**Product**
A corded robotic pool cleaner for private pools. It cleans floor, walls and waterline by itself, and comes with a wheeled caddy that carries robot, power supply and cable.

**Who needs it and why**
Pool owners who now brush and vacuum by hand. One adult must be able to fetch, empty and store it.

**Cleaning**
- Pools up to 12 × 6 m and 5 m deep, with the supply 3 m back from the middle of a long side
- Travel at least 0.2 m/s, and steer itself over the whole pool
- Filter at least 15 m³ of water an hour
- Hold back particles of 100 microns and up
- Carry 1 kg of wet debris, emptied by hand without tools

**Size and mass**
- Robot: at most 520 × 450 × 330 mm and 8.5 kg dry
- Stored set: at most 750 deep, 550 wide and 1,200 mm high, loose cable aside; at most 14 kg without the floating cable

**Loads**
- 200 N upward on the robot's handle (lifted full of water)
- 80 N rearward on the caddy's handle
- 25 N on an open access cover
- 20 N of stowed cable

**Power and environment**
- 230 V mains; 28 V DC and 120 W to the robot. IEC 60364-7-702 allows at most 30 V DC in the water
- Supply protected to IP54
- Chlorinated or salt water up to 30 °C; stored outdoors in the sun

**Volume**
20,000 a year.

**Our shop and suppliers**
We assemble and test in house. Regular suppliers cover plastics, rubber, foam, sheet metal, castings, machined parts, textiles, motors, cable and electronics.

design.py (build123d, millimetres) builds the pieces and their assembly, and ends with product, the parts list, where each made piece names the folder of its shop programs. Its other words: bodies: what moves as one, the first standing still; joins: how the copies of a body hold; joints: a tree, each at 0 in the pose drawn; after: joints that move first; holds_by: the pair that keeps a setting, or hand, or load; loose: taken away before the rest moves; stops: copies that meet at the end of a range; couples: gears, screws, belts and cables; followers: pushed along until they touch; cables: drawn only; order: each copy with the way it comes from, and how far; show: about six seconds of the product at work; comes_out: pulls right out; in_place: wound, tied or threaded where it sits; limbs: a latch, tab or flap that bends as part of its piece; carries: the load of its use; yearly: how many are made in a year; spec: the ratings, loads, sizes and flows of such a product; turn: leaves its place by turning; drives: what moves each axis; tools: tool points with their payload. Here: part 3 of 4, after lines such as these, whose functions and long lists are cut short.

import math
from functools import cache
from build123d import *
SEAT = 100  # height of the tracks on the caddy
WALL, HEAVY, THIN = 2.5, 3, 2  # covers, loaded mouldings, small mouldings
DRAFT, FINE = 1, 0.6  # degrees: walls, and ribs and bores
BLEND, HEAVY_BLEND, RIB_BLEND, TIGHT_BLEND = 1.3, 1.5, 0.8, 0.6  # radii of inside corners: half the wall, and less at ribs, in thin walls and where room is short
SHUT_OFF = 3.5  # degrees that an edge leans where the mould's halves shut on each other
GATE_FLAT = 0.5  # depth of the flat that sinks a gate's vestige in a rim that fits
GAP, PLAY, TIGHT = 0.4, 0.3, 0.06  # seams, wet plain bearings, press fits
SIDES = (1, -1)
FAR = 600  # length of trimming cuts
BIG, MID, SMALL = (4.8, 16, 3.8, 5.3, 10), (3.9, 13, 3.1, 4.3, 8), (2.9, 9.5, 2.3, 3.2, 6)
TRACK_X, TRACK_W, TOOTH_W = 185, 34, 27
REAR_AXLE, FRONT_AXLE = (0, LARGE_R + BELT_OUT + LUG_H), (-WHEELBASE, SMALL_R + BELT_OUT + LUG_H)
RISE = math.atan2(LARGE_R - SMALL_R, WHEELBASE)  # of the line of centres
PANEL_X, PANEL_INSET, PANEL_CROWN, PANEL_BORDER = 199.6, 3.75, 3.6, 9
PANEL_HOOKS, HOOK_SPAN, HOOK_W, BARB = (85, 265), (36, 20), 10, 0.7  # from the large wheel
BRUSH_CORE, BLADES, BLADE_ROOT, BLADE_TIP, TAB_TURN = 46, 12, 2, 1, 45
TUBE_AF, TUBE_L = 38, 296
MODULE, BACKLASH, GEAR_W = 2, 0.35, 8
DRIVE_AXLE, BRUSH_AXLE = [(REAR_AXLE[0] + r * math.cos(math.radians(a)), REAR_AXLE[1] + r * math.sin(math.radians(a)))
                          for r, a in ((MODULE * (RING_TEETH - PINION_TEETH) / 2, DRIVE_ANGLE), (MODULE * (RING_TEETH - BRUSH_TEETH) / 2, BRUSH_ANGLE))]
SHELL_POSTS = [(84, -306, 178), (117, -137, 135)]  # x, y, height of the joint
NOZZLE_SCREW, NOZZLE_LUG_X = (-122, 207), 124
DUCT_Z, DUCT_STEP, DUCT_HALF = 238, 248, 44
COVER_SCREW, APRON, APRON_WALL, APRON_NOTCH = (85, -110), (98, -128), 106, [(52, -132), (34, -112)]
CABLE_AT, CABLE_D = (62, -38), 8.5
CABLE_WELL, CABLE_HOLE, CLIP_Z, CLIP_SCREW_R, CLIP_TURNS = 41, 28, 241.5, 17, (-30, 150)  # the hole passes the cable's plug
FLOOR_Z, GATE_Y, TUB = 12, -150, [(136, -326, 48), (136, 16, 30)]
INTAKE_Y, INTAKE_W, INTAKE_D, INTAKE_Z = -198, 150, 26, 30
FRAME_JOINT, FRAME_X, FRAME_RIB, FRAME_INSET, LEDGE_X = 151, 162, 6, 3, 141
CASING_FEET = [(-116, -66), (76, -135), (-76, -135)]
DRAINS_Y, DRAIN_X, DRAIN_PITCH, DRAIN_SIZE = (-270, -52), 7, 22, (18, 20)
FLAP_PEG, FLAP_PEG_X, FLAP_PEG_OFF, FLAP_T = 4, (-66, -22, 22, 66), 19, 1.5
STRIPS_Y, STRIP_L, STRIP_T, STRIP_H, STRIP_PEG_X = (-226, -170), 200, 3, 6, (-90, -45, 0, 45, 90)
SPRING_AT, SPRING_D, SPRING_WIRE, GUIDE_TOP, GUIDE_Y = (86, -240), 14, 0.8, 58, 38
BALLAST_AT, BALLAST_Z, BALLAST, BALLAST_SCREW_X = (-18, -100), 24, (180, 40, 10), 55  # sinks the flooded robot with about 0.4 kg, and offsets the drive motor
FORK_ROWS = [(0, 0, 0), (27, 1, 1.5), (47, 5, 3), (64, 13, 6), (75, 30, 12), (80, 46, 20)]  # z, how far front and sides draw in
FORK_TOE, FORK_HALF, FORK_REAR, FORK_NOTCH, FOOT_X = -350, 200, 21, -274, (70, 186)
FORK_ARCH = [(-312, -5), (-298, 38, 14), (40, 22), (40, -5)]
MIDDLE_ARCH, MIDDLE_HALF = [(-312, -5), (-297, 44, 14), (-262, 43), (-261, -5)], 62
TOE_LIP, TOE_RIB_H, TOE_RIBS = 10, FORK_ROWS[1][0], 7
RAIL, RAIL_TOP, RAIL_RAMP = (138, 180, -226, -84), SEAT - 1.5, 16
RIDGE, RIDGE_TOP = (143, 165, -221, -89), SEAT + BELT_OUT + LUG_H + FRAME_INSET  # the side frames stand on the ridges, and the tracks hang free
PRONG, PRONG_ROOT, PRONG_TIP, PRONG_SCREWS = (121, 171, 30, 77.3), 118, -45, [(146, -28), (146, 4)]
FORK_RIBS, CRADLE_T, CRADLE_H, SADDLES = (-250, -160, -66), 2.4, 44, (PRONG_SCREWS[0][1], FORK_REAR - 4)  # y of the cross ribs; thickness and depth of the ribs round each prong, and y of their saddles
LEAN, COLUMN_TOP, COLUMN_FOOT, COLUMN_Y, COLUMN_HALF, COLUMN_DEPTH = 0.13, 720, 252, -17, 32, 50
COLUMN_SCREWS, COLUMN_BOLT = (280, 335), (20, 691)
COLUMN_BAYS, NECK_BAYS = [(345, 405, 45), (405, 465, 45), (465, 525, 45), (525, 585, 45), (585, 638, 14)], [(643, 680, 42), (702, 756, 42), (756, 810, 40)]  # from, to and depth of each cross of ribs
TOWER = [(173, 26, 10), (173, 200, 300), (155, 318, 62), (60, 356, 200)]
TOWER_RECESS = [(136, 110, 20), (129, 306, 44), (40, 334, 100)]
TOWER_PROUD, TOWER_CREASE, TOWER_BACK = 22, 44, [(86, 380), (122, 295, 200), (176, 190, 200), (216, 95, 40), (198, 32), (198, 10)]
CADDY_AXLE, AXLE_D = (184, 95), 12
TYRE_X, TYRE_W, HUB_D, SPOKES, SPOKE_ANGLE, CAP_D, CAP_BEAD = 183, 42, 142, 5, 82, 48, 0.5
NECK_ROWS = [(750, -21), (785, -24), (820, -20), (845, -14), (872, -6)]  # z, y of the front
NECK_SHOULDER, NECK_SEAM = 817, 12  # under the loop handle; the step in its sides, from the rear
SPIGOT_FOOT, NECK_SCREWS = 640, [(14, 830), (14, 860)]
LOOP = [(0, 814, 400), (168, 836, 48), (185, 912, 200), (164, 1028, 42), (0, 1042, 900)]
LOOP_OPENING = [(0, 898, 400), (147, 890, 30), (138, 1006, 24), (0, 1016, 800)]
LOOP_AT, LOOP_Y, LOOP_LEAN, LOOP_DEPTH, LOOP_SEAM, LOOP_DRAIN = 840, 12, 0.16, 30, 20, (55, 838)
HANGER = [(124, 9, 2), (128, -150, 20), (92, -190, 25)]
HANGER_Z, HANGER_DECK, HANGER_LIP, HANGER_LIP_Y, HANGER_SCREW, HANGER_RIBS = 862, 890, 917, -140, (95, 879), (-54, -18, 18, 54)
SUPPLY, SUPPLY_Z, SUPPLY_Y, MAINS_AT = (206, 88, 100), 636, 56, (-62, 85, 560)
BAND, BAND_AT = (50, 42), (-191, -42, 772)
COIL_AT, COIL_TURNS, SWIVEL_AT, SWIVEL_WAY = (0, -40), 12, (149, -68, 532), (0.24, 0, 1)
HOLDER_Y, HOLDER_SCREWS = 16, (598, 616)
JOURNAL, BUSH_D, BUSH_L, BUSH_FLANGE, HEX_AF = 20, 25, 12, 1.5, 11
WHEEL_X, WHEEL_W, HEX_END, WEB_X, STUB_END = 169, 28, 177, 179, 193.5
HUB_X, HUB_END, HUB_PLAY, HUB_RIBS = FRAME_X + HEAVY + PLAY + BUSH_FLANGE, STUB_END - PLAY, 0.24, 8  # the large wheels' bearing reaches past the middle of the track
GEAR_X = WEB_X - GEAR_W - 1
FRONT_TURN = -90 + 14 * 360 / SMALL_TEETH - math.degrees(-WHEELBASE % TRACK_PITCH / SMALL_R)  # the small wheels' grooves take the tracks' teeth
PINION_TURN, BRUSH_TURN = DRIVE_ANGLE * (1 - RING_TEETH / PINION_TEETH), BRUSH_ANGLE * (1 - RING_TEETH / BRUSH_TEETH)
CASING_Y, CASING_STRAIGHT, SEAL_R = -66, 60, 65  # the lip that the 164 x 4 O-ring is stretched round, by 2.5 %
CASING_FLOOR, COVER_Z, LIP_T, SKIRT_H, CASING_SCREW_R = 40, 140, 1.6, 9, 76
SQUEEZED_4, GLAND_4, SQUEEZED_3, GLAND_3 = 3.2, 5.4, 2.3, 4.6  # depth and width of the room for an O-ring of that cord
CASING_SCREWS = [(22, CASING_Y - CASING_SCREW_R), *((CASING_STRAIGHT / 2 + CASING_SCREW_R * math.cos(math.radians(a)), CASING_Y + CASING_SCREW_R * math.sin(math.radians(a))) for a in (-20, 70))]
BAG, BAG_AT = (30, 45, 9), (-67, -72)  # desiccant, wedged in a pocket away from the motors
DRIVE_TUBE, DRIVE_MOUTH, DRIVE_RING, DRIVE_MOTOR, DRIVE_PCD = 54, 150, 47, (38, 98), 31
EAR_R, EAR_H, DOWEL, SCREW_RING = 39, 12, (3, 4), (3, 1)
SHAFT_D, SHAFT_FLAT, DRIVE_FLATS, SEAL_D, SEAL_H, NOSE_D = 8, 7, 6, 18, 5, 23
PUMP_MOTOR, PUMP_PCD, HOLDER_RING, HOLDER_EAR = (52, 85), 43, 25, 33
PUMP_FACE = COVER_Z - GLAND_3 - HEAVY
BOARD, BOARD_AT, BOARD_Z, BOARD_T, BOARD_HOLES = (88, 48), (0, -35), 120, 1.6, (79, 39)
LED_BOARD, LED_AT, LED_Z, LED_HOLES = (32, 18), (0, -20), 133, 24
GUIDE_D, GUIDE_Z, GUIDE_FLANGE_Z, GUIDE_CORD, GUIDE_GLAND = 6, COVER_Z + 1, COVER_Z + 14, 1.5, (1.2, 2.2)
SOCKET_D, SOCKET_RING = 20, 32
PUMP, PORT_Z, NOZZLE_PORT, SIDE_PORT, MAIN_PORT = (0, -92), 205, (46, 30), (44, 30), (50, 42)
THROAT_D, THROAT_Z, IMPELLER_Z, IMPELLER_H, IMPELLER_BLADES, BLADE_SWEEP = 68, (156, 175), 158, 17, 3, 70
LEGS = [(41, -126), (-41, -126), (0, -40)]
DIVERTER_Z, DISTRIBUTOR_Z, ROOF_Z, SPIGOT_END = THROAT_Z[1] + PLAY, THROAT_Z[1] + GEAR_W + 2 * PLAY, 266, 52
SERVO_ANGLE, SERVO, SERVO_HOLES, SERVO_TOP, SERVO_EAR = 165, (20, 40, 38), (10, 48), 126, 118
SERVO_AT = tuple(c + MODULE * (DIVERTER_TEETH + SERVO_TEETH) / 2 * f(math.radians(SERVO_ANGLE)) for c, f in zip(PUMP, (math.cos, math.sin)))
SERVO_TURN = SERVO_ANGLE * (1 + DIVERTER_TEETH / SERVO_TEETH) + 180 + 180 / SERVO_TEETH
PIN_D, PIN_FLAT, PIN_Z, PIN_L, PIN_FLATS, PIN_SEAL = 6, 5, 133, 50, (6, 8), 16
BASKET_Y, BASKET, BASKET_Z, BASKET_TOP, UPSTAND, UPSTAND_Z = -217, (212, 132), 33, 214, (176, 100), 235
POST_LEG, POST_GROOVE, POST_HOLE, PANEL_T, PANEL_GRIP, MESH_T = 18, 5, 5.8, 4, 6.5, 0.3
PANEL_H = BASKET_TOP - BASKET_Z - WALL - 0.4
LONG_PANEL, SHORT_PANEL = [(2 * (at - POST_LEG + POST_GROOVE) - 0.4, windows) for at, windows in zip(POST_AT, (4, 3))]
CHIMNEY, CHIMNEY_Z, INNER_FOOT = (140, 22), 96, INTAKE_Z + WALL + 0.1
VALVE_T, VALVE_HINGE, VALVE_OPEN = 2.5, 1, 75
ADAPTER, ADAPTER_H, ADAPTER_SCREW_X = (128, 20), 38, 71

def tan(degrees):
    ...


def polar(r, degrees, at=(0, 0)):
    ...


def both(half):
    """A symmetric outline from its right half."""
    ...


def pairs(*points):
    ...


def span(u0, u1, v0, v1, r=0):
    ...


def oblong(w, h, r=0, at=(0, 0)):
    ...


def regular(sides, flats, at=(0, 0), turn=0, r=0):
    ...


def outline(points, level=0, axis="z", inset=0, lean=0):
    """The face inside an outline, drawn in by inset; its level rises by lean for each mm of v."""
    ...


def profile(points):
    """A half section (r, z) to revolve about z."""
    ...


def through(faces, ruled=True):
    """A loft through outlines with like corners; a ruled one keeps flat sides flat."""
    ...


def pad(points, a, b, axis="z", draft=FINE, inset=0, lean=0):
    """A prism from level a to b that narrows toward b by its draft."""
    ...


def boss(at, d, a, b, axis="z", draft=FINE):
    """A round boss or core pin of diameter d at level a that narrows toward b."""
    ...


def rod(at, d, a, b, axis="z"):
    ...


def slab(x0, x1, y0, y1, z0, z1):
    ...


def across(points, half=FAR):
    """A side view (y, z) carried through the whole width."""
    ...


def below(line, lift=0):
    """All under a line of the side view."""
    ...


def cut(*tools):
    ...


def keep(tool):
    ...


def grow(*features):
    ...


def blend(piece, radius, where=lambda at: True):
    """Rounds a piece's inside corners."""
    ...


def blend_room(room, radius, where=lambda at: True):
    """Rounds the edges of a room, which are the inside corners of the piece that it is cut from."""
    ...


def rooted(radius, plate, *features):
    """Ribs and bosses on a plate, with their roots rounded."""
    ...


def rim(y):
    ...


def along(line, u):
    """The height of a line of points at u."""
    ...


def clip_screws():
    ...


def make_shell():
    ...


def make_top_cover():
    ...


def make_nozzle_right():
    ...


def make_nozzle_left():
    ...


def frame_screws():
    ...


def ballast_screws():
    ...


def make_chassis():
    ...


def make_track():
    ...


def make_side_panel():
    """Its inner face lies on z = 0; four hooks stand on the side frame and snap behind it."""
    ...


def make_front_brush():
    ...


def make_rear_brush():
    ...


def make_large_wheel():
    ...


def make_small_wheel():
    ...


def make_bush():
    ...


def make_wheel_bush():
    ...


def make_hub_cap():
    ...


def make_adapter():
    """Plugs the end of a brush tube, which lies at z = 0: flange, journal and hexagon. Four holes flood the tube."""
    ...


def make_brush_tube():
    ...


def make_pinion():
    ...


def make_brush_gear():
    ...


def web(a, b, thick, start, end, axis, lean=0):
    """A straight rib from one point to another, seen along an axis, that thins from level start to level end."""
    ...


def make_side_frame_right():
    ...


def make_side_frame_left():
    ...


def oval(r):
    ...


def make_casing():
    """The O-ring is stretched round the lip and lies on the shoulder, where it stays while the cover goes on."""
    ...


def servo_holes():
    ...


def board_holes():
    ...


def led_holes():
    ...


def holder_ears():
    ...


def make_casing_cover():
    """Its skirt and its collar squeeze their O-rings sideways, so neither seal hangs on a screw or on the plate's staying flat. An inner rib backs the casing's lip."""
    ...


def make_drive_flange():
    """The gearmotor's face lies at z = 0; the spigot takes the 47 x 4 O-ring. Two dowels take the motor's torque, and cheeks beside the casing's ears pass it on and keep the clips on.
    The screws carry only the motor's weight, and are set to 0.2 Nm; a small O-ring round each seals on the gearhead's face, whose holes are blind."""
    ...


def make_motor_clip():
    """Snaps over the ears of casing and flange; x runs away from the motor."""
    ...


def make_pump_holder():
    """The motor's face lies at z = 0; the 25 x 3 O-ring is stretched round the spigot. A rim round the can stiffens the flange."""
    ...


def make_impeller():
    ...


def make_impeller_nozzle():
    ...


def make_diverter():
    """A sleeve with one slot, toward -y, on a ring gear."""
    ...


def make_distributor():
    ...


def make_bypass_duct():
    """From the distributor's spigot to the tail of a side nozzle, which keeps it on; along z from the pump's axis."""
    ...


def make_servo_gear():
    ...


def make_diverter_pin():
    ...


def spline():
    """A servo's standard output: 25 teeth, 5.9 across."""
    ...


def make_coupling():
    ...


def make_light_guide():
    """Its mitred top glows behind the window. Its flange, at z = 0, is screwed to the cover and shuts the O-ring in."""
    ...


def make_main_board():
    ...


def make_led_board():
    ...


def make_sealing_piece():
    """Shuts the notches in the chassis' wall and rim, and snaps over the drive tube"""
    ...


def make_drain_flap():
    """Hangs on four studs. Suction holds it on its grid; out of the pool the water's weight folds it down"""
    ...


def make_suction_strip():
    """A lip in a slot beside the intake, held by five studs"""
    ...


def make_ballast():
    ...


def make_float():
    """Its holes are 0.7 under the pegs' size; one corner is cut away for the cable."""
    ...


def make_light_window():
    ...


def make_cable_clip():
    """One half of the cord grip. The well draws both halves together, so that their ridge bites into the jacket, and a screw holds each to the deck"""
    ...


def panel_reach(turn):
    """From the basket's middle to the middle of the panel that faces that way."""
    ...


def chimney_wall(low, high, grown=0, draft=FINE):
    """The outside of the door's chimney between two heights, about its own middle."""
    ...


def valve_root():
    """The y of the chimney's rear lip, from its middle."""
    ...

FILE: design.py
@cache
def make_inlet_sleeve():
    """A non-return valve: a collar round the chimney, and a flap that is moulded shut on its rim. Half a kPa of suction lifts the flap on its thin hinge, and the water over it presses it shut"""
    root, half, top = valve_root(), CHIMNEY[0] / 2 - 4, CHIMNEY_Z + VALVE_HINGE
    with BuildPart() as p:
        add(chimney_wall(CHIMNEY_Z - 12, CHIMNEY_Z - 4, 1.4))
        grow(pad(span(-half, half, root - 1, root + 1.3), CHIMNEY_Z - 5, top))
        cut(chimney_wall(CHIMNEY_Z - 12, CHIMNEY_Z))
        grow(chimney_wall(CHIMNEY_Z, top, -0.2), slab(-half, half, root - 2, root, CHIMNEY_Z, top), pad(span(-CHIMNEY[0] / 2 - 1, CHIMNEY[0] / 2 + 1, 0.8 - root, root - 3.5, 5), top, CHIMNEY_Z + VALVE_T, draft=5))
    return p.part


def inner_basket_body(inset, top=UPSTAND_Z, foot=INNER_FOOT):
    return pad(oblong(*UPSTAND, 10), top, foot, draft=1.5, inset=THIN + 0.6 + inset + (UPSTAND_Z - top) * tan(1.5))


@cache
def make_inner_basket():
    rows = [(INNER_FOOT + 9, 137), (143, UPSTAND_Z - 20)]
    with BuildPart() as p:
        add(inner_basket_body(0))
        grow(pad(oblong(*UPSTAND, 10), UPSTAND_Z, DUCT_Z - PLAY, draft=0))
        cut(inner_basket_body(THIN, UPSTAND_Z + 3, INNER_FOOT - 1))
        cut(*(pad(span(k * 35 + 2.5, k * 35 + 32.5, *row, 2), -FAR, FAR, "y", 0) for k in range(-2, 2) for row in rows),
            *(pad(span(k * 32 + 2.5, k * 32 + 29.5, *row, 2), -FAR, FAR, "x", 0) for k in range(-1, 1) for row in rows))
    return p.part


@cache
def make_coarse_mesh():
    with BuildPart() as p:
        add(inner_basket_body(THIN, UPSTAND_Z - 14, INNER_FOOT + 3))
        cut(inner_basket_body(THIN + MESH_T, UPSTAND_Z, INNER_FOOT))
    return p.part


def filter_panel(width, windows):
    """Slides down through a slot in the top frame, and its barb clicks under the frame's springy edge. Its top lies toward -y and its outside toward -z."""
    border, bar, top, face = 9, 4, -PANEL_H / 2, -PANEL_T / 2
    pitch = (width - 2 * border + bar) / windows
    with BuildPart() as p:
        with BuildSketch():
            add(outline(span(-width / 2, width / 2, top - PANEL_GRIP, -top, 1)))
            with GridLocations(pitch, (PANEL_H - 2 * border + bar) / 2, windows, 2):
                RectangleRounded(pitch - bar, (PANEL_H - 2 * border - bar) / 2, 3, mode=Mode.SUBTRACT)
            with GridLocations(pitch, 0, windows - 1, 1):  # gussets at the top of each bar
                Polygon(*both([(bar / 2 + 6, top + border), (bar / 2, top + border + 8)]), align=None)
        extrude(amount=PANEL_T / 2, both=True)
        grow(pad([(top, face), (top, face - BARB - 0.15), (top + 1, face - BARB - 0.15), (top + 5, face)], -8, 8, "x", 0))
    return p.part


def fine_mesh(width):
    with BuildPart() as p:
        extrude(outline(oblong(width - 11, PANEL_H, 0, (0, -4))), amount=MESH_T, dir=(0, 0, 1))
    return p.part


@cache
def make_long_panel():
    return filter_panel(*LONG_PANEL)


@cache
def make_short_panel():
    return filter_panel(*SHORT_PANEL)


@cache
def make_basket_spring():
    """Presses the basket up against the shut lid."""
    with BuildPart() as p:
        revolve(profile(span(SPRING_D / 2 - SPRING_WIRE, SPRING_D / 2, 0, INTAKE_Z - FLOOR_Z - WALL)), Axis.Z)
    return p.part


# Caddy

@cache
def fork_body(inset=0):
    def section(z, front, side):
        inner, outer, toe = FOOT_X[0] + side / 2, FOOT_X[1] - side, FORK_TOE + front
        half = [(46 + side, FORK_NOTCH + side, 12), (54 + side, toe + 22, 8), (inner + side / 2, toe, 5), (outer, toe, 5), (FORK_HALF - side, toe + 22, 8), (FORK_HALF - side, FORK_REAR + 30 + 2 * inset)]
        return outline(both(half), z, inset=inset * (1 if z < 60 else 0.8 if z < 70 else 0.3))
    top = FORK_ROWS[-1][0]
    rows = [(z - inset * (1 if z in (0, top) else 0.4 if z < 70 else 0.9), front, side) for z, front, side in FORK_ROWS]
    with BuildPart() as p:
        loft([section(*row) for row in rows], ruled=True)
        for side in SIDES:
            rail = lambda ramp: span(side * RAIL[0], side * RAIL[1], RAIL[2] - ramp, RAIL[3] + ramp, 6)
            grow(through([outline(rail(RAIL_RAMP), 70, inset=inset + 0.5), outline(rail(0.6 * inset), RAIL_TOP - inset, inset=inset + 2)]),
                 pad(span(side * RIDGE[0], side * RIDGE[1], *RIDGE[2:], 6), RIDGE_TOP - inset, 90, draft=-3, inset=inset + 1))
    return p.part


def prong_top(y):
    return PRONG[3] - (PRONG_ROOT - y) * tan(FINE)


def fork_trim():
    return [across(FORK_ARCH), across(MIDDLE_ARCH, MIDDLE_HALF), across([(FORK_REAR + 0.5, -5), (FAR, -5), (FAR, 110), (FORK_REAR - 1, 110)])]


def cradle(side):
    """A rib on each side of a prong and two saddles across it, which lead the joint's moment from the deck into the skirt"""
    top, foot = (FORK_ROWS[-1][0] - depth for depth in (THIN, CRADLE_H))
    slim = (PRONG_ROOT - FORK_REAR) * tan(FINE)
    inner, outer = PRONG[0] + slim - PLAY, PRONG[1] - slim + PLAY
    ribs = [pad(span(side * x, side * (x + CRADLE_T), start, FORK_REAR + 2), top, foot) for x, start in ((inner - CRADLE_T, FORK_RIBS[0]), (outer, FORK_RIBS[-1]))]
    for y in SADDLES:
        seat = pad(span(side * (inner - 1), side * (outer + 1), 0, prong_top(y) + PLAY, 8), y - 5, y + 5, "y", 0)
        ribs.append(pad(span(side * (inner - CRADLE_T / 2), side * FORK_HALF, y - CRADLE_T / 2, y + CRADLE_T / 2), top, foot).cut(seat))
    return ribs


@cache
def make_fork():
    deck = FORK_ROWS[-1][0]
    with BuildPart() as room:
        add(fork_body(HEAVY))
        cut(*(pad(oblong(2 * FORK_HALF, 2.5, 0, (0, y)), RIDGE_TOP, deck - 30) for y in FORK_RIBS))
        cut(*(pad([(y, z) for y, z in ((PRONG_TIP, deck), (PRONG_TIP, prong_top(PRONG_TIP)), (FORK_REAR + 2, prong_top(FORK_REAR + 2)), (FORK_REAR + 2, deck))], x - 22, x + 22, "x", 0) for x, _ in pairs(PRONG_SCREWS[0])))
        cut(*(boss(at, MID[4], deck - 2, deck - 14) for at in pairs((ADAPTER_SCREW_X, INTAKE_Y))))
        cut(*(pad(span(x - 1, x + 1, FORK_TOE, FORK_REAR - 8), deck - 2.1, deck - 26) for x in (-105, -30, 30, 105)))
        cut(*(feature for side in SIDES for feature in cradle(side)))
    with BuildPart() as p:
        add(fork_body())
        for side in SIDES:  # toes, with their gussets
            a, b = side * FOOT_X[0], side * FOOT_X[1]
            grow(pad([(side * 55.5, FORK_TOE + 21), (a - side * 2, FORK_TOE - TOE_LIP), (b + side * 2, FORK_TOE - TOE_LIP), (side * (FORK_HALF - 1.5), FORK_TOE + 21)], 0, HEAVY, draft=0))
            places = [a + side * 1.5 + (b - a - side * 3) * k / (TOE_RIBS - 1) for k in range(TOE_RIBS)]
            grow(*(through([outline(span(x - 1.3, x + 1.3, FORK_TOE - TOE_LIP + 0.3, FORK_TOE + 2), HEAVY), outline(span(x - 1, x + 1, FORK_TOE + 1.2, FORK_TOE + 3), TOE_RIB_H)]) for x in places))
        cut(room.part)
        cut(*fork_trim(), *(rod(at, BIG[3], deck - 6, deck + 1) for at in pairs(*PRONG_SCREWS)),
            *(rod(at, MID[2], deck - 15, deck + 1) for at in pairs((ADAPTER_SCREW_X, INTAKE_Y))))
        grow(slab(-7, 7, FORK_REAR - 2, FORK_REAR + 0.5, deck - HEAVY, deck))  # land for the gate, on the rear edge under the robot
    return p.part


def column_front(z):
    return COLUMN_Y + LEAN * (COLUMN_TOP - z)


def prongs(inset=0):
    return [pad(span(side * PRONG[0], side * PRONG[1], *PRONG[2:], 8), PRONG_ROOT, PRONG_SCREWS[1][1] + 14 if inset else PRONG_TIP, "y", FINE, inset) for side in SIDES]


@cache
def tower_body(inset=0):
    back = column_front(0) + COLUMN_DEPTH
    front = back - TOWER_PROUD
    ring = lambda points, y, off: outline(both(points), y, "y", off, -LEAN)
    with BuildPart() as p:
        loft([ring(TOWER, front + inset, 6 + inset / 2), ring(TOWER, front + 8 + inset / 2, inset),
              *(ring(TOWER, front + y + inset / 2, inset - out) for y, out in ((TOWER_CREASE, 0.6), (TOWER_CREASE + 2, 2), (160 + inset, 160 * tan(1.5))))], ruled=True)
        loft([ring(TOWER_RECESS, front - 1, -6 - inset), ring(TOWER_RECESS, back + inset, -inset)], ruled=True, mode=Mode.SUBTRACT)
        cut(pad(both([(COLUMN_HALF + 3, 300), (COLUMN_HALF + 3, 400)]), back + inset, front - 2, "y", -DRAFT, -inset, -LEAN))
        grow(*prongs(inset))
    return p.part


def prong_pocket(side):
    """The tip of a prong is cored from below, round its two screw bosses."""
    plan = span(side * (PRONG[0] + 4.5), side * (PRONG[1] - 4.5), PRONG_TIP + HEAVY, PRONG_SCREWS[1][1] + 11, 3)
    with BuildPart() as room:
        add(pad(plan, PRONG[2] - 1, prong_top(PRONG_TIP) - HEAVY))
        blend_room(room, HEAVY_BLEND, lambda at: at.Z > PRONG[2])
        keep(pad(span(side * PRONG[0], side * PRONG[1], -FAR, PRONG[3], 8), PRONG_ROOT, PRONG_TIP, "y", FINE, HEAVY))
    return room.part


def tower_trim():
    return across([(TOWER_BACK[0][0], FAR), *TOWER_BACK, (TOWER_BACK[-1][0], -FAR), (FAR, -FAR), (FAR, FAR)])

@cache
def make_tower():
    floor = lambda z: column_front(z) + COLUMN_DEPTH
    back, inside = floor(0), lambda at: at.Y < CADDY_AXLE[0]
    with BuildPart() as room:
        add(tower_body(HEAVY))
        blend_room(room, HEAVY_BLEND, inside)
        cut(*(pad(span(x - 1.1, x + 1.1, 10, 380), back - TOWER_PROUD, back + 32, "y", lean=-LEAN) for x in (-100, -45, 0, 45, 100)))
        blend_room(room, RIB_BLEND, inside)
        cut(*(pad(span(-half, half, z - 1.1, z + 1.1), back - TOWER_PROUD - 1, back + 28, "y", lean=-LEAN) for half, heights in ((190, (150, 240)), (45, COLUMN_SCREWS)) for z in heights))
        blend_room(room, TIGHT_BLEND, lambda at: inside(at) and at.Y < floor(at.Z) + 27 and at.Z < sum(COLUMN_SCREWS) / 2)
    with BuildPart() as p:
        add(tower_body())
        blend(p, HEAVY_BLEND, lambda at: abs(at.Y - floor(at.Z)) < 0.1 and at.Z > PRONG[3])  # the recess' floor
        face = pad(span(-FAR, FAR, 0, TOWER_RECESS[0][1]), back - TOWER_PROUD, FAR, "y", 0, lean=-LEAN)
        grow(rooted(HEAVY_BLEND, face, *prongs()) & slab(6 - TOWER[0][0], TOWER[0][0] - 6, FORK_REAR, PRONG_ROOT, TOWER[0][1] + 6, PRONG[3] + 4))
        cut(*(prong_pocket(side) for side in SIDES))
        grow(*(boss(at, BIG[4], prong_top(at[1]) - 1, PRONG[3] - 17) for at in pairs(*PRONG_SCREWS)),
             *(boss((0, z), BIG[4] + 0.4, floor(z) + 1.5, floor(z) - 18, "y") for z in COLUMN_SCREWS),
             *(boss(CADDY_AXLE, AXLE_D + 7, side * 172, side * (TYRE_X - 0.3), "x") for side in SIDES))
        cut(room.part)
        cut(tower_trim(), rod(CADDY_AXLE, AXLE_D + 0.1, -TYRE_X, TYRE_X, "x"),
            *(boss(at, BIG[2] + 0.3, PRONG[3] - 18, PRONG[3]) for at in pairs(*PRONG_SCREWS)),
            *(rod((0, z), BIG[2], floor(z) + 5, floor(z) - 19, "y") for z in COLUMN_SCREWS))
    return p.part


def channel(z, front, inset=0, tilt=0, depth=COLUMN_DEPTH, shift=0, seam=False, flare=2):
    """The section of column and neck, drawn in by shift for the spigot. With an inset it runs out at the rear."""
    rear = front + depth + shift + (inset + 9 if inset else 0)
    flank = lambda y, out=0: (COLUMN_HALF + (y - front) * tan(flare) + out, y)
    edge = [flank(rear - NECK_SEAM), flank(rear - NECK_SEAM + 0.8, 0.8), flank(rear, 0.6)] if seam else [flank(rear)]
    return outline(both([(COLUMN_HALF, front, 8), *edge]), z - tilt * front, inset=inset + shift, lean=tilt)


def crossed_ribs(bays, front):
    """Diagonals, which keep an open channel from twisting."""
    level = lambda z: front(z) + LEAN * z
    return [web((-side * COLUMN_HALF, low), (side * COLUMN_HALF, high), 2.6, level(low) - 10, level((low + high) / 2) + depth, "y", -LEAN) for low, high, depth in bays for side in SIDES]


def column_body(inset=0):
    """Its hollow widens toward the rear at the open top, which leads the neck's spigot in"""
    slope, top = tan(FINE), COLUMN_TOP - 1.1
    mouth = [(top - 8, slope, 2), (top - 1, slope, SHUT_OFF), (top + 1, tan(SHUT_OFF), SHUT_OFF)] if inset else [(top, slope, 2)]
    return through([channel(z, column_front(z), inset, tilt, flare=flare) for z, tilt, flare in ((COLUMN_FOOT + inset, -slope, 2), *mouth)])


@cache
def make_column():
    seat = lambda z: column_front(z) + COLUMN_DEPTH - 18
    with BuildPart() as room:
        add(column_body(HEAVY))
        cut(*(boss((0, z), 17, seat(z), seat(z) - 40, "y", -DRAFT) for z in COLUMN_SCREWS),
            *crossed_ribs(COLUMN_BAYS, column_front),
            *(boss((0, z), BIG[4] - 1, HOLDER_Y, column_front(z), "y", -FINE) for z in HOLDER_SCREWS))
        blend_room(room, HEAVY_BLEND, lambda at: at.Z < COLUMN_SCREWS[0] + 15 and at.Y < seat(at.Z))
    with BuildPart() as p:
        add(column_body())
        grow(*(rod(at, 10, column_front(at[1]) + 1, column_front(at[1]) - 1, "y") for at in pairs(COLUMN_BOLT)))
        cut(room.part)
        cut(*(boss((0, z), 12, seat(z) - HEAVY, seat(z) - 45, "y", -DRAFT) for z in COLUMN_SCREWS),
            *(rod((0, z), BIG[3], seat(z) + 1, seat(z) - 5, "y") for z in COLUMN_SCREWS),
            *(rod((0, z), BIG[2], HOLDER_Y + 1, column_front(z) + 2.2, "y") for z in HOLDER_SCREWS),
            *(rod(at, 5.5, -40, 10, "y") for at in pairs(COLUMN_BOLT)))
    return p.part


def loop_front(z):
    return LOOP_Y + LOOP_LEAN * (z - LOOP_AT)


def neck_body(inset=0):
    slope = tan(FINE)
    rows = [(COLUMN_TOP + inset, COLUMN_Y - LEAN * inset, -slope), *((z, y, 0) for z, y in NECK_ROWS[:-1]), (NECK_ROWS[-1][0] - inset, NECK_ROWS[-1][1], slope)]
    with BuildPart() as p:
        loft([channel(z, y, inset, tilt, COLUMN_DEPTH + max(z - 785, 0) / 6, seam=not inset) for z, y, tilt in rows])
        loft([channel(z, column_front(z), inset, -slope, COLUMN_DEPTH - 3, HEAVY + 0.1) for z in (SPIGOT_FOOT + inset, COLUMN_TOP + inset + 1)], ruled=True)
    return p.part


@cache
def make_neck():
    nut_face = column_front(COLUMN_BOLT[1]) - 1
    with BuildPart() as room:
        add(neck_body(HEAVY))
        cut(*(boss(at, BIG[4], 25, -30, "y", -FINE) for at in pairs(*NECK_SCREWS)),
            *(boss(at, 10.5, nut_face + 29.5, nut_face, "y", -FINE) for at in pairs(COLUMN_BOLT)),
            *crossed_ribs(NECK_BAYS, lambda z: column_front(z) if z < COLUMN_TOP else along([(COLUMN_TOP, COLUMN_Y), *NECK_ROWS], z)))
    with BuildPart() as p:
        add(neck_body())
        cut(room.part)
        cut(across([(loop_front(NECK_SHOULDER), NECK_SHOULDER), (FAR, NECK_SHOULDER - 12), (FAR, 900), (loop_front(900), 900)]),
            *(boss(at, BIG[2] + 0.3, 20, along(NECK_ROWS, at[1]) + HEAVY, "y") for at in pairs(*NECK_SCREWS)), *(boss(at, 5.4, -14, 30, "y", -FINE) for at in pairs(COLUMN_BOLT)))
    return p.part


@cache
def loop_body(inset=0):
    face = loop_front(0)
    rows = [(inset, 9 + inset / 2), (3 + inset * 0.8, 3.5 + inset * 0.8), (10 + inset / 3, 1.3 + inset), (LOOP_SEAM + inset / 3, 1 + inset), (LOOP_SEAM + 0.8 + inset / 3, 0.2 + inset), (LOOP_DEPTH + inset, inset)]
    with BuildPart() as p:
        loft([outline(both(LOOP), face + y, "y", off, LOOP_LEAN) for y, off in rows], ruled=True)
        loft([outline(both(LOOP_OPENING), face + y, "y", -off * 0.8 - inset * 0.2, LOOP_LEAN) for y, off in rows], ruled=True, mode=Mode.SUBTRACT)
    return p.part


@cache
def make_loop_handle():
    with BuildPart() as room:
        add(loop_body(HEAVY))
        cut(*(rod(at, 11, loop_front(at[1]), loop_front(at[1]) + 4.5, "y") for at in pairs(*NECK_SCREWS, HANGER_SCREW)),
            pad(span(-120, 120, 844, 846), loop_front(0), loop_front(0) + 20, "y", lean=LOOP_LEAN),
            *(pad(span(x - 1, x + 1, 800, 1060), loop_front(0), loop_front(0) + 24, "y", lean=LOOP_LEAN) for x in (-110, -80, -28, 0, 28, 80, 110)))
    with BuildPart() as p:
        add(loop_body())
        cut(room.part)
        grow(pad(span(-6, 6, LOOP[0][1] + 3, LOOP[0][1] + 5.5), loop_front(0) + LOOP_DEPTH, loop_front(0) + LOOP_DEPTH - HEAVY, "y", 0, lean=LOOP_LEAN))  # land for the gate, behind the neck
        cut(*(rod(at, BIG[3], -20, 50, "y") for at in pairs(*NECK_SCREWS, HANGER_SCREW)), *(rod(at, 4, -20, 50, "y") for at in pairs(LOOP_DRAIN)))
    return p.part


@cache
def hanger_body(inset=0):
    plan = both([(COLUMN_HALF + 6, HANGER[0][1], 0), *HANGER][1:])
    side = [(-FAR, HANGER_LIP), (HANGER_LIP_Y - 16, HANGER_LIP, 8), (HANGER_LIP_Y + 10, HANGER_DECK, 22), (FAR, HANGER_DECK), (FAR, 800), (-FAR, 800)]
    with BuildPart() as p:
        loft([outline(plan, z, inset=inset + off) for z, off in ((HANGER_Z - 10 - inset, 0), (HANGER_Z + 18, 0.6))], ruled=True)
        upper = both([(HANGER[0][0] - 3, HANGER[0][1] - 2.2, 2), (HANGER[1][0] - 14, HANGER[1][1] + 6, 20), (HANGER[2][0] - 6, HANGER[2][1] + 14, 25)])
        loft([outline(plan, HANGER_Z + 18, inset=inset + 0.6), *(outline(upper, z - inset / 3, inset=inset + off) for z, off in ((HANGER_LIP - 5, -1), (HANGER_LIP + 3, 8)))], ruled=True)
        keep(pad(side, -FAR, FAR, "x", 0, inset))
    return p.part


def hanger_trim():
    return [below([(-FAR, HANGER_Z + 17), (FAR, HANGER_Z - 30)]).cut(slab(-66, 66, -165, -135, 0, FAR)),
            pad(both([(70, 850), (68, HANGER_Z + 14, 3)]), -FAR, -175, "y", 0),
            pad(both([(COLUMN_HALF + 6, 850), (COLUMN_HALF + 5, NECK_ROWS[-1][0] + 3, 2)]), 0, 40, "y", 0)]


@cache
def make_hanger():
    with BuildPart() as room:
        add(hanger_body(HEAVY))
        cut(*(pad(span(x - 1, x + 1, -135, 20), HANGER_DECK + 25, HANGER_DECK - 14) for x in (-60, 60)))
        cut(*(pad(span(x - 1, x + 1, HANGER[2][1], -150), HANGER_LIP, HANGER_Z + 14) for x in HANGER_RIBS))
        cut(*(pad(span(x - 1.2, x + 1.2, -135, 20), HANGER_DECK + 25, HANGER_DECK - 26) for x, _ in pairs((HANGER_SCREW[0] - 8, 0))))
    with BuildPart() as p:
        add(hanger_body())
        cut(room.part)
        cut(*hanger_trim())
        hook = through([outline(span(-62, 62, -151.4, -148.6), HANGER_LIP - 12), outline(span(-60, 60, -150.8, -149.2), HANGER_Z - 12)])
        grow(hook.cut(pad([(-70, HANGER_Z + 4), (70, HANGER_Z - 12), (70, 800), (-70, 800)], -160, -140, "y", 0)), pad(span(-62, 62, -151.4, -148.6), HANGER_LIP - 12, HANGER_LIP, draft=0) & hanger_body(1))
        grow(*(boss(at, BIG[4] + 0.3, HANGER[0][1] - 2, 30, "y") for at in pairs(HANGER_SCREW)),
             *(pad(span(x - 1.6, x + 1.6, HANGER_Z - 5, z), HANGER[0][1] - 2, 30, "y") for x, z in pairs(HANGER_SCREW)))  # heels, which bear on the loop handle
        cut(across([(loop_front(800), 800), (FAR, 800), (FAR, 950), (loop_front(950), 950)]), *(rod(at, BIG[2], 0, 30, "y") for at in pairs(HANGER_SCREW)))
    return p.part


def spoke_window(k):
    turn = (k + 0.5) * 360 / SPOKES
    return [(*polar(r, turn + a), round_) for r, a, round_ in ((32, -21, 4), (63, -29, 4), (68, 0, 55), (63, 29, 4), (32, 21, 4))]


@cache
def make_caddy_hub():
    """Along z from its inner face."""
    face, r, cap, bore = TYRE_W - 3, HUB_D / 2, CAP_D / 2 - 1.5, (AXLE_D + PLAY) / 2
    with BuildPart() as p:
        revolve(profile([(bore + 0.3, 0), (9, 0), (9.3, face - 13), (cap + 2.4, face - 13), (cap + 2.6, face - HEAVY), (r - HEAVY - 0.4, face - HEAVY), (r - HEAVY + 0.4, 2), (r, 2), (r - 0.5, face, 1),
                         (cap + 0.1, face), (cap, face - 5.45), (cap + CAP_BEAD + 0.05, face - 6), (cap + CAP_BEAD + 0.05, face - 7), (cap - 0.2, face - 10), (bore, face - 10)]), Axis.Z)
        grow(*(pad(spoke_window(k), face - 1, face - 20, draft=6, inset=-WALL) for k in range(SPOKES)))
        cut(*(pad(spoke_window(k), face + 0.5, face - 21, draft=6) for k in range(SPOKES)))
    return p.part


@cache
def make_caddy_tyre():
    """Its bore is 2 % under the hub's size."""
    r, big = 0.98 * HUB_D / 2, CADDY_AXLE[1]
    with BuildPart() as p:
        revolve(profile([(r, 0), (r + 4.5, 0), (r + 5, TYRE_W - 4, 2), (big - 5, TYRE_W - 4, 2), (big - 4.5, 0), (big, 0, 1.5), (big - 0.5, TYRE_W, 3), (r - 0.5, TYRE_W, 1.5)]), Axis.Z)
        grow(*(pad(span(r + 2, big - 2, -1.6, 1.6), TYRE_W - 2, 1).moved(Rot(0, 0, k * 18)) for k in range(20)))
    return p.part


def axle_groove():
    """Where the E-clips sit, in the hub's recess."""
    return TYRE_X + TYRE_W - 13 + 0.1


def axle_profile():
    r, groove, end = AXLE_D / 2, axle_groove(), axle_groove() + 4
    return [(r, groove), (4.5, groove), (4.5, groove + 1.3), (r, groove + 1.3), (r, end - 1), (r - 1, end)]


@cache
def make_caddy_axle():
    half = axle_profile()
    with BuildPart() as p:
        revolve(profile([*half, (0, half[-1][1]), (0, -half[-1][1]), *((r, -z) for r, z in reversed(half))]), Axis.Z)
    return p.part


@cache
def make_axle_cap():
    """Its bead snaps behind the lip of the hub's recess."""
    r = CAP_D / 2 - 1.5
    with BuildPart() as p:
        revolve(profile([(r - 2, 0), (r - 0.3, 0), (r + CAP_BEAD, 3), (r + CAP_BEAD, 4), (r - 0.05, 4.5), (r - 0.15, 8.5), (r - 1, 11, 1.5), (5, 11), (5, 9), (r - 2.1, 9)]), Axis.Z)
        keep(slab(-FAR, r + CAP_BEAD - GATE_FLAT, -FAR, FAR, -FAR, FAR))
    return p.part


@cache
def make_caddy_adapter():
    """Stands in the robot's intake and keeps it from sliding off"""
    plan = oblong(*ADAPTER, 6)
    with BuildPart() as p:
        add(pad(plan, 0, ADAPTER_H, draft=2))
        grow(pad(oblong(2 * ADAPTER_SCREW_X + 14, ADAPTER[1] - 5, 3), 0, WALL, draft=0))
        cut(pad(plan, 0, ADAPTER_H - WALL, draft=2, inset=WALL), *(rod(at, MID[3], -1, WALL + 1) for at in pairs((ADAPTER_SCREW_X, 0))))
    return p.part


def tray(inset=0):
    w, d, _ = SUPPLY
    return pad(span(-w / 2, w / 2, SUPPLY_Y, SUPPLY_Y + d, 10), SUPPLY_Z - HEAVY + inset, SUPPLY_Z + 34 + inset, draft=-14, inset=inset - HEAVY)


def tray_gap():
    """The room over the holder's arm, which breaks the tray's rim."""
    return pad(span(6 - COLUMN_HALF, COLUMN_HALF - 6, HOLDER_Y, SUPPLY_Y + 1), SUPPLY_Z, SUPPLY_Z + 40, draft=-SHUT_OFF)


@cache
def make_supply_holder():
    floor, half = SUPPLY_Z - HEAVY, COLUMN_HALF - 6
    with BuildPart() as p:
        add(tray())
        cut(tray(HEAVY))
        cut(tray_gap())
        keep(below([(-FAR, SUPPLY_Z + 7), (SUPPLY_Y + 50, SUPPLY_Z + 7), (SUPPLY_Y + SUPPLY[1], SUPPLY_Z + 32), (FAR, SUPPLY_Z + 32)]))
        grow(slab(-half, half, HOLDER_Y, SUPPLY_Y + 1, floor, SUPPLY_Z), pad(span(-half, half, HOLDER_Y, HOLDER_Y + 3.4), floor, HOLDER_SCREWS[0] - 9),
             *(through([outline(span(x - 1.3, x + 1.3, HOLDER_Y + 1, SUPPLY_Y + 70), floor), outline(span(x - 0.9, x + 0.9, HOLDER_Y + 1.5, HOLDER_Y + 8), HOLDER_SCREWS[0] - 8)]) for x in (3 - half, half - 3)))
        cut(*(rod((0, z), BIG[3], HOLDER_Y - 1, HOLDER_Y + 5, "y") for z in HOLDER_SCREWS))
    return p.part


# Bought parts, to their outside sizes

@cache
def tapping_screw(d, length):
    head, high = 0.95 * d, 0.83 * d
    with BuildPart() as p:
        revolve(profile([(0, -length), (0.1 * d, -length), (d / 2, 0.8 * d - length), (d / 2, 0), (head, 0), (head, 0.55 * high), (0.67 * head, high), (0, high)]), Axis.Z)
        cut(*(pad(oblong(*size), high + 0.1, 0.35 * high, draft=6) for size in ((d, 0.22 * d), (0.22 * d, d))))
    return p.part


@cache
def pan_screw(d, length, head, high):
    with BuildPart() as p:
        revolve(profile([(0, -length), (0.38 * d, -length), (d / 2, 0.12 * d - length), (d / 2, 0), (head / 2, 0), (head / 2, 0.45 * high), (0.29 * head, high), (0, high)]), Axis.Z)
        cut(*(pad(oblong(*size), high + 0.1, 0.35 * high, draft=6) for size in ((0.9 * d, 0.22 * d), (0.22 * d, 0.9 * d))))
    return p.part


@cache
def make_countersunk_screw():
    with BuildPart() as p:
        revolve(profile([(0, -8), (1.2, -8), (1.5, -7.7), (1.5, -1.86), (3.36, 0), (0, 0)]), Axis.Z)
        cut(pad(regular(6, 2), 0.1, -1.3, draft=0))
    return p.part


@cache
def make_cap_nut():
    with BuildPart() as p:
        extrude(outline(regular(6, 8)), amount=4, dir=(0, 0, 1))
        revolve(profile([(0, 4), (3.8, 4), (3.8, 10, 3.7), (0, 10)]), Axis.Z)
        cut(rod((0, 0), 5, 0, 7.5))
    return p.part


@cache
def ring(bore, d, height):
    with BuildPart() as p:
        revolve(profile(span(bore / 2, d / 2, 0, height)), Axis.Z)
    return p.part


@cache
def grooved_pin(d, length):
    """The swaged grooves add 0.09 to its diameter over the half that is driven in last, at z = 0."""
    with BuildPart() as p:
        revolve(profile([(0, 0), (0.4 * d, 0), (d / 2 + 0.045, d / 10), (d / 2 + 0.045, length / 2 - 0.5), (d / 2, length / 2), (d / 2, length - d / 10), (0.4 * d, length), (0, length)]), Axis.Z)
    return p.part


@cache
def make_e_clip():
    with BuildPart() as p:
        add(ring(9, 18.5, 1.1))
        cut(slab(0, 10, -3.8, 3.8, -1, 2))
    return p.part


@cache
def o_ring(bore, cord):
    with BuildPart() as p:
        Torus((bore + cord) / 2, cord / 2)
    return p.part


@cache
def make_casing_ring():
    """The 164 x 4 ring as it lies round the casing's lip."""
    r = SEAL_R + SQUEEZED_4 / 2
    with BuildPart() as p:
        with BuildSketch(Plane.YZ.shift_origin((0, CASING_Y - r, 0))):
            Circle(2)
        sweep(path=outline(oval(r)).outer_wire())
    return p.part


@cache
def shaft_seal(bore, d):
    with BuildPart() as p:
        revolve(profile([(d / 2, 0), (d / 2, SEAL_H), (d / 2 - 1.4, SEAL_H), (d / 2 - 1.4, 1.4), (bore / 2 + 1.8, 1.4), (bore / 2 + 1.6, 4.2), (bore / 2, 4.2), (bore / 2, 3), (bore / 2 + 0.7, 0)]), Axis.Z)
    return p.part


def can_motor(d, length, pcd, dowels=()):
    """The fixed part, with its face at z = 0, a pilot, two blind tapped holes, a gearhead's dowel holes, and two tabs."""
    with BuildPart() as p:
        revolve(profile([(SHAFT_D / 2 + 0.05, 2), (SEAL_D / 2, 2), (SEAL_D / 2, 0), (d / 2, 0, 0.5), (d / 2, 3 - length, 2), (7, 3 - length), (7, -length), (0, -length), (0, -20.1), (SHAFT_D / 2 + 0.05, -20.1)]), Axis.Z)
        grow(*(slab(side * (d / 2 - 6) - 0.4, side * (d / 2 - 6) + 0.4, -2.4, 2.4, -length - 1, 4 - length) for side in SIDES))
        cut(*(rod((0, side * pcd / 2), 3, 0, -8) for side in SIDES), *(rod((side * pcd / 2, 0), DOWEL[0] + 0.1, 0, -DOWEL[1] - 1) for side in dowels))
    return p.part


def motor_shaft(end, length, *flats):
    """Each flat lies at its x, over that length of the end."""
    with BuildPart() as p:
        revolve(profile([(0, -20), (SHAFT_D / 2, -20), (SHAFT_D / 2, end - 0.5), (SHAFT_D / 2 - 0.5, end), (0, end)]), Axis.Z)
        cut(*(slab(x, 2 * x, -SHAFT_D, SHAFT_D, end - length, end + 1) for x in flats))
    return p.part


@cache
def make_pump_shaft():
    end = IMPELLER_Z + IMPELLER_H - HEAVY - PUMP_FACE
    with BuildPart() as p:
        add(motor_shaft(end, IMPELLER_H - HEAVY, SHAFT_FLAT - SHAFT_D / 2))
        cut(rod((0, 0), 3, end, end - 8))
    return p.part


@cache
def make_servo():
    w, length, high = SERVO
    with BuildPart() as p:
        add(pad(oblong(w, length, 1.5, (0, length / 4)), 0, -high, draft=0))
        grow(pad(oblong(w - 2, length + 15, 1.5, (0, length / 4)), SERVO_EAR - SERVO_TOP, SERVO_EAR - SERVO_TOP - 2.5, draft=0))
        cut(*(rod((x - SERVO_AT[0], y - SERVO_AT[1]), 3.6, 0, -15) for x, y in servo_holes()), rod((0, 0), 6.2, 0, -6.1))
    return p.part


@cache
def make_servo_output():
    with BuildPart() as p:
        add(rod((0, 0), 6.1, -6, 1))
        grow(pad(spline(), 1, 5, draft=0))
    return p.part


@cache
def make_cable_socket():
    """Its flange bears on the ring at z = 0."""
    with BuildPart() as p:
        revolve(profile([(0, -16), (SOCKET_D / 2, -16), (SOCKET_D / 2, 0), (SOCKET_RING / 2 + 6, 0), (SOCKET_RING / 2 + 6, 3), (11, 3), (11, 15), (7, 15), (7, 4), (0, 4)]), Axis.Z)
    return p.part


@cache
def make_socket_nut():
    with BuildPart() as p:
        extrude(outline(regular(6, 25)), amount=5, dir=(0, 0, 1))
        cut(rod((0, 0), SOCKET_D, 0, 5))
    return p.part


@cache
def make_cable_plug():
    with BuildPart() as p:
        revolve(profile([(0, 4), (7, 4), (7, 15), (11, 15), (11, 6), (13.5, 6), (13.5, 20, 2), (8, 22), (6.5, 38), (0, 38)]), Axis.Z)
    return p.part


@cache
def make_swivel():
    with BuildPart() as p:
        revolve(profile([(CABLE_D / 2, -28), (12, -28, 6), (12, 28, 6), (6.5, 29), (6, 62), (CABLE_D / 2, 62)]), Axis.Z)
    return p.part


@cache
def make_cable_band():
    with BuildPart() as p:
        add(pad(oblong(*BAND, 14), -23, 23, draft=0, inset=-0.4))
        cut(pad(oblong(*BAND, 14), -24, 24, draft=0))
    return p.part


@cache
def make_desiccant():
    with BuildPart() as p:
        Box(*BAG, align=(Align.CENTER, Align.CENTER, Align.MIN))
        fillet(p.edges(), 3)
    return p.part


@cache
def make_supply():
    """Finned case under a flared top with the control panel; its base is centred on the origin."""
    w, d, h = SUPPLY
    with BuildPart() as p:
        add(pad(oblong(w, d, 10), 0, h - 40, draft=0))
        grow(through([outline(oblong(w, d, 10), z, inset=inset) for z, inset in ((h - 40, 0), (h - 4, -9), (h, -7))]), pad(oblong(110, 44, 12), h, h + 3, draft=30))
        cut(pad(both([(80, h + 1), (50, h - 14, 40)]), -d, -d / 2 + 16, "y", 0),
            *(slab(k * 15 + 1.5, k * 15 + 13.5, -d, -d / 2 + 14, 9, h - 43) for k in range(-6, 6)))
        grow(rod((-d / 4, 44), 18, -w / 2, -w / 2 - 16, "x"), rod((-70, 54), 24, d / 2, d / 2 + 30, "y"))  # mains inlet and the cable's plug
    return p.part


@cache
def make_mains_plug():
    with BuildPart() as p:
        revolve(profile([(0, 0), (5, 0), (7, -18), (18, -26, 3), (18, -46), (0, -46)]), Axis.Z)
        grow(*(rod((side * 9.5, 0), 4.8, -46, -65) for side in SIDES))
    return p.part


# Places

UP, DOWN, RIGHT, LEFT, REAR, FRONT = (0, 0, 1), (0, 0, -1), (1, 0, 0), (-1, 0, 0), (0, 1, 0), (0, -1, 0)


def on_robot(x=0, y=0, z=0, turn=0):
    return Location((x, y, SEAT + z), turn)


def on_axle(side, x, axle, turn=0, floor=SEAT):
    """A round piece's z axis points outward along an axle."""
    return Plane((side * x, axle[0], floor + axle[1]), (0, *polar(1, turn)), (side, 0, 0)).location


def facing(way, x, y, z, floor=SEAT):
    return Plane((x, y, floor + z), z_dir=way).location


def on_basket(x=0, y=0, z=0, turn=0):
    return on_robot(x, BASKET_Y + y, z, turn)


def panel_place(turn):
    """A filter panel in the side that faces that way, with its z axis inward."""
    return on_basket(*polar(panel_reach(turn), turn), (BASKET_Z + WALL + BASKET_TOP) / 2, turn) * Plane((0, 0, 0), REAR, LEFT).location


if __name__ == "__main__":
    slope, deck = math.degrees(RISE), FORK_ROWS[-1][0]
    big, mid, small, m3 = tapping_screw(*BIG[:2]), tapping_screw(*MID[:2]), tapping_screw(*SMALL[:2]), pan_screw(3, 8, 5.6, 2.4)
    brush_axles = ((FRONT_AXLE, FRONT_TURN), (BRUSH_AXLE, BRUSH_TURN))
    drive, pump = on_axle(1, DRIVE_MOUTH, DRIVE_AXLE), on_robot(*PUMP, PUMP_FACE)
    cover_top, nut_face = COVER_Z + HEAVY, column_front(COLUMN_BOLT[1]) - 1
    socket = on_robot(*CABLE_AT, cover_top + SQUEEZED_3)
    long_mesh, short_mesh = fine_mesh(LONG_PANEL[0]), fine_mesh(SHORT_PANEL[0])
    assembly = Compound(children=[
        Location() * make_tower(),  # Tower-1
        Location() * make_fork(),  # Fork-1
        Location((0, INTAKE_Y, deck)) * make_caddy_adapter(),  # Caddy adapter-1
        Location() * make_column(),  # Column-1
        Location() * make_neck(),  # Neck-1
        Location() * make_loop_handle(),  # Loop handle-1
        Location() * make_hanger(),  # Hanger-1
        Location() * make_supply_holder(),  # Supply holder-1
        Location((0, SUPPLY_Y + SUPPLY[1] / 2, SUPPLY_Z)) * make_supply(),  # Supply-1
        on_axle(1, 0, CADDY_AXLE, 0, 0) * make_caddy_axle(),  # Caddy axle-1
        *[on_axle(side, TYRE_X, CADDY_AXLE, SPOKE_ANGLE, 0) * make_caddy_hub() for side in SIDES],  # Caddy hub
        *[on_axle(side, TYRE_X, CADDY_AXLE, 0, 0) * make_caddy_tyre() for side in SIDES],  # Caddy tyre
        *[on_axle(side, axle_groove() + 0.1, CADDY_AXLE, 0, 0) * make_e_clip() for side in SIDES],  # Axle clip
        *[on_axle(side, TYRE_X + TYRE_W - 13, CADDY_AXLE, 0, 0) * make_axle_cap() for side in SIDES],  # Axle cap
        *[facing(UP, *at, deck, 0) * big for at in pairs(*PRONG_SCREWS)],  # Fork screw
        *[facing(UP, *at, deck + WALL, 0) * mid for at in pairs((ADAPTER_SCREW_X, INTAKE_Y))],  # Adapter screw
        *[facing(FRONT, 0, column_front(z) + COLUMN_DEPTH - 18 - HEAVY, z, 0) * big for z in COLUMN_SCREWS],  # Column screw
        *[facing(REAR, x, nut_face + 29.5, z, 0) * ring(5.3, 10, 0.5) for x, z in pairs(COLUMN_BOLT)],  # Neck washer
        *[facing(REAR, x, nut_face + 30, z, 0) * pan_screw(5, 35, 9.5, 3.7) for x, z in pairs(COLUMN_BOLT)],  # Neck bolt
        *[facing(FRONT, x, nut_face, z, 0) * make_cap_nut() for x, z in pairs(COLUMN_BOLT)],  # Cap nut
        *[facing(REAR, x, loop_front(z) + 4.5, z, 0) * big for x, z in pairs(*NECK_SCREWS)],  # Loop screw
        *[facing(REAR, x, loop_front(z) + 4.5, z, 0) * big for x, z in pairs(HANGER_SCREW)],  # Hanger screw
        *[facing(REAR, 0, HOLDER_Y + 3.2, z, 0) * big for z in HOLDER_SCREWS],  # Tray screw
        facing(SWIVEL_WAY, *SWIVEL_AT, 0) * make_swivel(),  # Swivel-1
        Location(BAND_AT) * make_cable_band(),  # Cable band-1
        Location(MAINS_AT) * make_mains_plug(),  # Mains plug-1
        on_robot() * make_chassis(),  # Chassis-1
        *[on_robot(0, y, FLOOR_Z - FLAP_T, turn) * make_drain_flap() for y, turn in zip(DRAINS_Y, (0, 180))],  # Drain flap
        *[on_robot(0, y, FLOOR_Z) * make_suction_strip() for y in STRIPS_Y],  # Suction strip
        on_robot(*BALLAST_AT, BALLAST_Z) * make_ballast(),  # Ballast-1
        *[facing(UP, *at, BALLAST_Z + BALLAST[2]) * tapping_screw(3.9, 19) for at in ballast_screws()],  # Ballast screw
        *[on_robot(*at, FLOOR_Z + WALL) * make_basket_spring() for at in pairs(SPRING_AT)],  # Basket spring
        on_robot() * make_sealing_piece(),  # Sealing piece-1
        on_robot() * make_side_frame_right(),  # Side frame right-1
        on_robot() * make_side_frame_left(),  # Side frame left-1
        *[facing((side, 0, 0), side * (FRAME_JOINT + HEAVY), *at) * big for side in SIDES for at in frame_screws()],  # Frame screw
        *[on_axle(side, FRAME_X + HEAVY - BUSH_L - BUSH_FLANGE, axle) * make_bush() for side in SIDES for axle, _ in brush_axles],  # Bush
        *[on_axle(side, HUB_X - BUSH_FLANGE, REAR_AXLE) * make_wheel_bush() for side in SIDES],  # Wheel bush
        *[on_axle(side, WHEEL_X, REAR_AXLE) * make_large_wheel() for side in SIDES],  # Large wheel
        *[on_axle(side, STUB_END, REAR_AXLE) * make_hub_cap() for side in SIDES],  # Hub cap
        *[on_axle(side, STUB_END + WALL, REAR_AXLE) * big for side in SIDES],  # Hub screw
        *[on_axle(side, WHEEL_X, FRONT_AXLE, FRONT_TURN) * make_small_wheel() for side in SIDES],  # Small wheel
        *[on_axle(side, HEX_END + WALL, FRONT_AXLE) * big for side in SIDES],  # Wheel screw
        *[on_axle(1, 0, *axle) * make_brush_tube() for axle in brush_axles],  # Brush tube
        *[on_axle(side, TUBE_L / 2, *axle) * make_adapter() for axle in brush_axles for side in SIDES],  # Adapter
        on_axle(1, 0, FRONT_AXLE, FRONT_TURN - TAB_TURN) * make_front_brush(),  # Front brush-1
        on_axle(1, 0, BRUSH_AXLE, BRUSH_TURN - TAB_TURN) * make_rear_brush(),  # Rear brush-1
        on_axle(1, GEAR_X, BRUSH_AXLE, BRUSH_TURN) * make_brush_gear(),  # Brush gear-1
        on_axle(1, GEAR_X, DRIVE_AXLE, PINION_TURN) * make_pinion(),  # Pinion-1
        *[on_axle(1, side * TRACK_X, REAR_AXLE, slope) * make_track() for side in SIDES],  # Track
        *[on_axle(side, PANEL_X, REAR_AXLE, slope) * make_side_panel() for side in SIDES],  # Side panel
        on_robot() * make_casing(),  # Casing-1
        *[facing(UP, *at, DRIVE_AXLE[1] + HEAVY) * big for at in CASING_FEET],  # Foot screw
        drive * make_drive_flange(),  # Drive flange-1
        drive * can_motor(*DRIVE_MOTOR, DRIVE_PCD, SIDES),  # Drive motor-1
        drive * Rot(0, 0, PINION_TURN) * motor_shaft(GEAR_X + GEAR_W - 0.5 - DRIVE_MOUTH, 12, DRIVE_FLATS / 2, -DRIVE_FLATS / 2),  # Drive shaft-1
        *[drive * Pos(0, side * DRIVE_PCD / 2, HEAVY) * ring(3.6, 7.5, 1) for side in SIDES],  # Seal washer
        *[drive * Pos(0, side * DRIVE_PCD / 2, HEAVY + 1) * m3 for side in SIDES],  # Drive screw
        *[drive * Pos(0, side * DRIVE_PCD / 2, 0.4 * SCREW_RING[1]) * o_ring(*SCREW_RING) for side in SIDES],  # Screw ring
        drive * Pos(0, 0, -GLAND_4 / 2) * o_ring(DRIVE_RING, 4),  # Drive ring-1
        *[place * shaft_seal(SHAFT_D, SEAL_D) for place in (drive * Pos(0, 0, 6), pump * Pos(0, 0, 6.5))],  # Shaft seal
        *[on_robot(DRIVE_MOUTH, *DRIVE_AXLE, turn) * make_motor_clip() for turn in (90, -90)],  # Motor clip
        on_robot(*BAG_AT, CASING_FLOOR + HEAVY) * make_desiccant(),  # Desiccant-1
        on_robot(0, 0, COVER_Z - GLAND_4 / 2) * make_casing_ring(),  # Casing ring-1
        on_robot() * make_casing_cover(),  # Casing cover-1
        *[facing(UP, *at, cover_top) * mid for at in pairs(*CASING_SCREWS)],  # Casing screw
        pump * make_pump_holder(),  # Pump holder-1
        pump * can_motor(*PUMP_MOTOR, PUMP_PCD),  # Pump motor-1
        pump * make_pump_shaft(),  # Pump shaft-1
        *[pump * Pos(0, side * PUMP_PCD / 2, HEAVY) * make_countersunk_screw() for side in SIDES],  # Pump screw
        pump * Pos(0, 0, HEAVY + GLAND_3 / 2) * o_ring(HOLDER_RING, 3),  # Holder ring-1
        *[facing(DOWN, *at, PUMP_FACE) * mid for at in holder_ears()],  # Holder screw
        on_robot(*SERVO_AT, SERVO_TOP) * make_servo(),  # Servo-1
        on_robot(*SERVO_AT, SERVO_TOP, SERVO_TURN) * make_servo_output(),  # Servo output-1
        *[facing(DOWN, *at, SERVO_EAR - 2.5) * small for at in servo_holes()],  # Servo screw
        on_robot(*SERVO_AT, SERVO_TOP + 1, SERVO_TURN) * make_coupling(),  # Coupling-1
        on_robot(*SERVO_AT, PIN_Z, SERVO_TURN) * make_diverter_pin(),  # Diverter pin-1
        on_robot(*SERVO_AT, cover_top) * shaft_seal(PIN_D, PIN_SEAL),  # Pin seal-1

        on_robot(*SERVO_AT, DIVERTER_Z, SERVO_TURN) * make_servo_gear(),  # Servo gear-1
        on_robot(*BOARD_AT, BOARD_Z) * Rot(0, 180, 0) * make_main_board(),  # Main board-1
        *[facing(DOWN, *at, BOARD_Z - BOARD_T) * small for at in board_holes()],  # Board screw
        on_robot(*LED_AT, LED_Z) * make_led_board(),  # LED board-1
        *[facing(DOWN, *at, LED_Z) * small for at in led_holes()],  # LED screw
        on_robot(*LED_AT, GUIDE_FLANGE_Z) * make_light_guide(),  # Light guide-1
        on_robot(*LED_AT, GUIDE_FLANGE_Z - GUIDE_GLAND[1] / 2) * o_ring(GUIDE_D, GUIDE_CORD),  # Guide ring-1
        *[facing(UP, *at, GUIDE_FLANGE_Z + THIN) * small for at in led_holes()],  # Guide screw
        socket * make_cable_socket(),  # Cable socket-1
        socket * make_cable_plug(),  # Cable plug-1
        socket * Pos(0, 0, -SQUEEZED_3 / 2) * o_ring(SOCKET_RING, 3),  # Socket ring-1
        on_robot(*CABLE_AT, COVER_Z - 5) * make_socket_nut(),  # Socket nut-1
        on_robot(*PUMP, IMPELLER_Z) * make_impeller(),  # Impeller-1
        on_robot(*PUMP, IMPELLER_Z + IMPELLER_H) * m3,  # Impeller screw-1
        on_robot() * make_impeller_nozzle(),  # Impeller nozzle-1
        on_robot(*PUMP, DIVERTER_Z) * make_diverter(),  # Diverter-1
        on_robot() * make_distributor(),  # Distributor-1
        *[facing(UP, *at, THROAT_Z[0] + 2 * WALL) * mid for at in LEGS],  # Leg screw
        *[on_axle(side, 0, (PUMP[1], PORT_Z)) * make_bypass_duct() for side in SIDES],  # Bypass duct
        on_robot() * make_shell(),  # Shell-1
        *[facing(UP, x, y, z + 1.5 * THIN) * big for x, y, z in pairs(*SHELL_POSTS)],  # Shell screw
        on_robot() * make_float(),  # Float-1
        on_robot() * make_light_window(),  # Light window-1
        on_robot() * make_nozzle_right(),  # Nozzle right-1
        on_robot() * make_nozzle_left(),  # Nozzle left-1
        *[facing((-side, 0, 0), side * NOZZLE_LUG_X, *NOZZLE_SCREW) * small for side in SIDES],  # Nozzle screw
        on_robot() * make_top_cover(),  # Top cover-1
        *[facing(UP, *at, rim(at[1]) + WALL) * mid for at in pairs(COVER_SCREW)],  # Cover screw
        *[on_robot(*CABLE_AT, CLIP_Z, turn) * make_cable_clip() for turn in CLIP_TURNS],  # Cable clip
        *[facing(UP, *at, CLIP_Z + HEAVY) * tapping_screw(2.9, 13) for at in clip_screws()],  # Clip screw
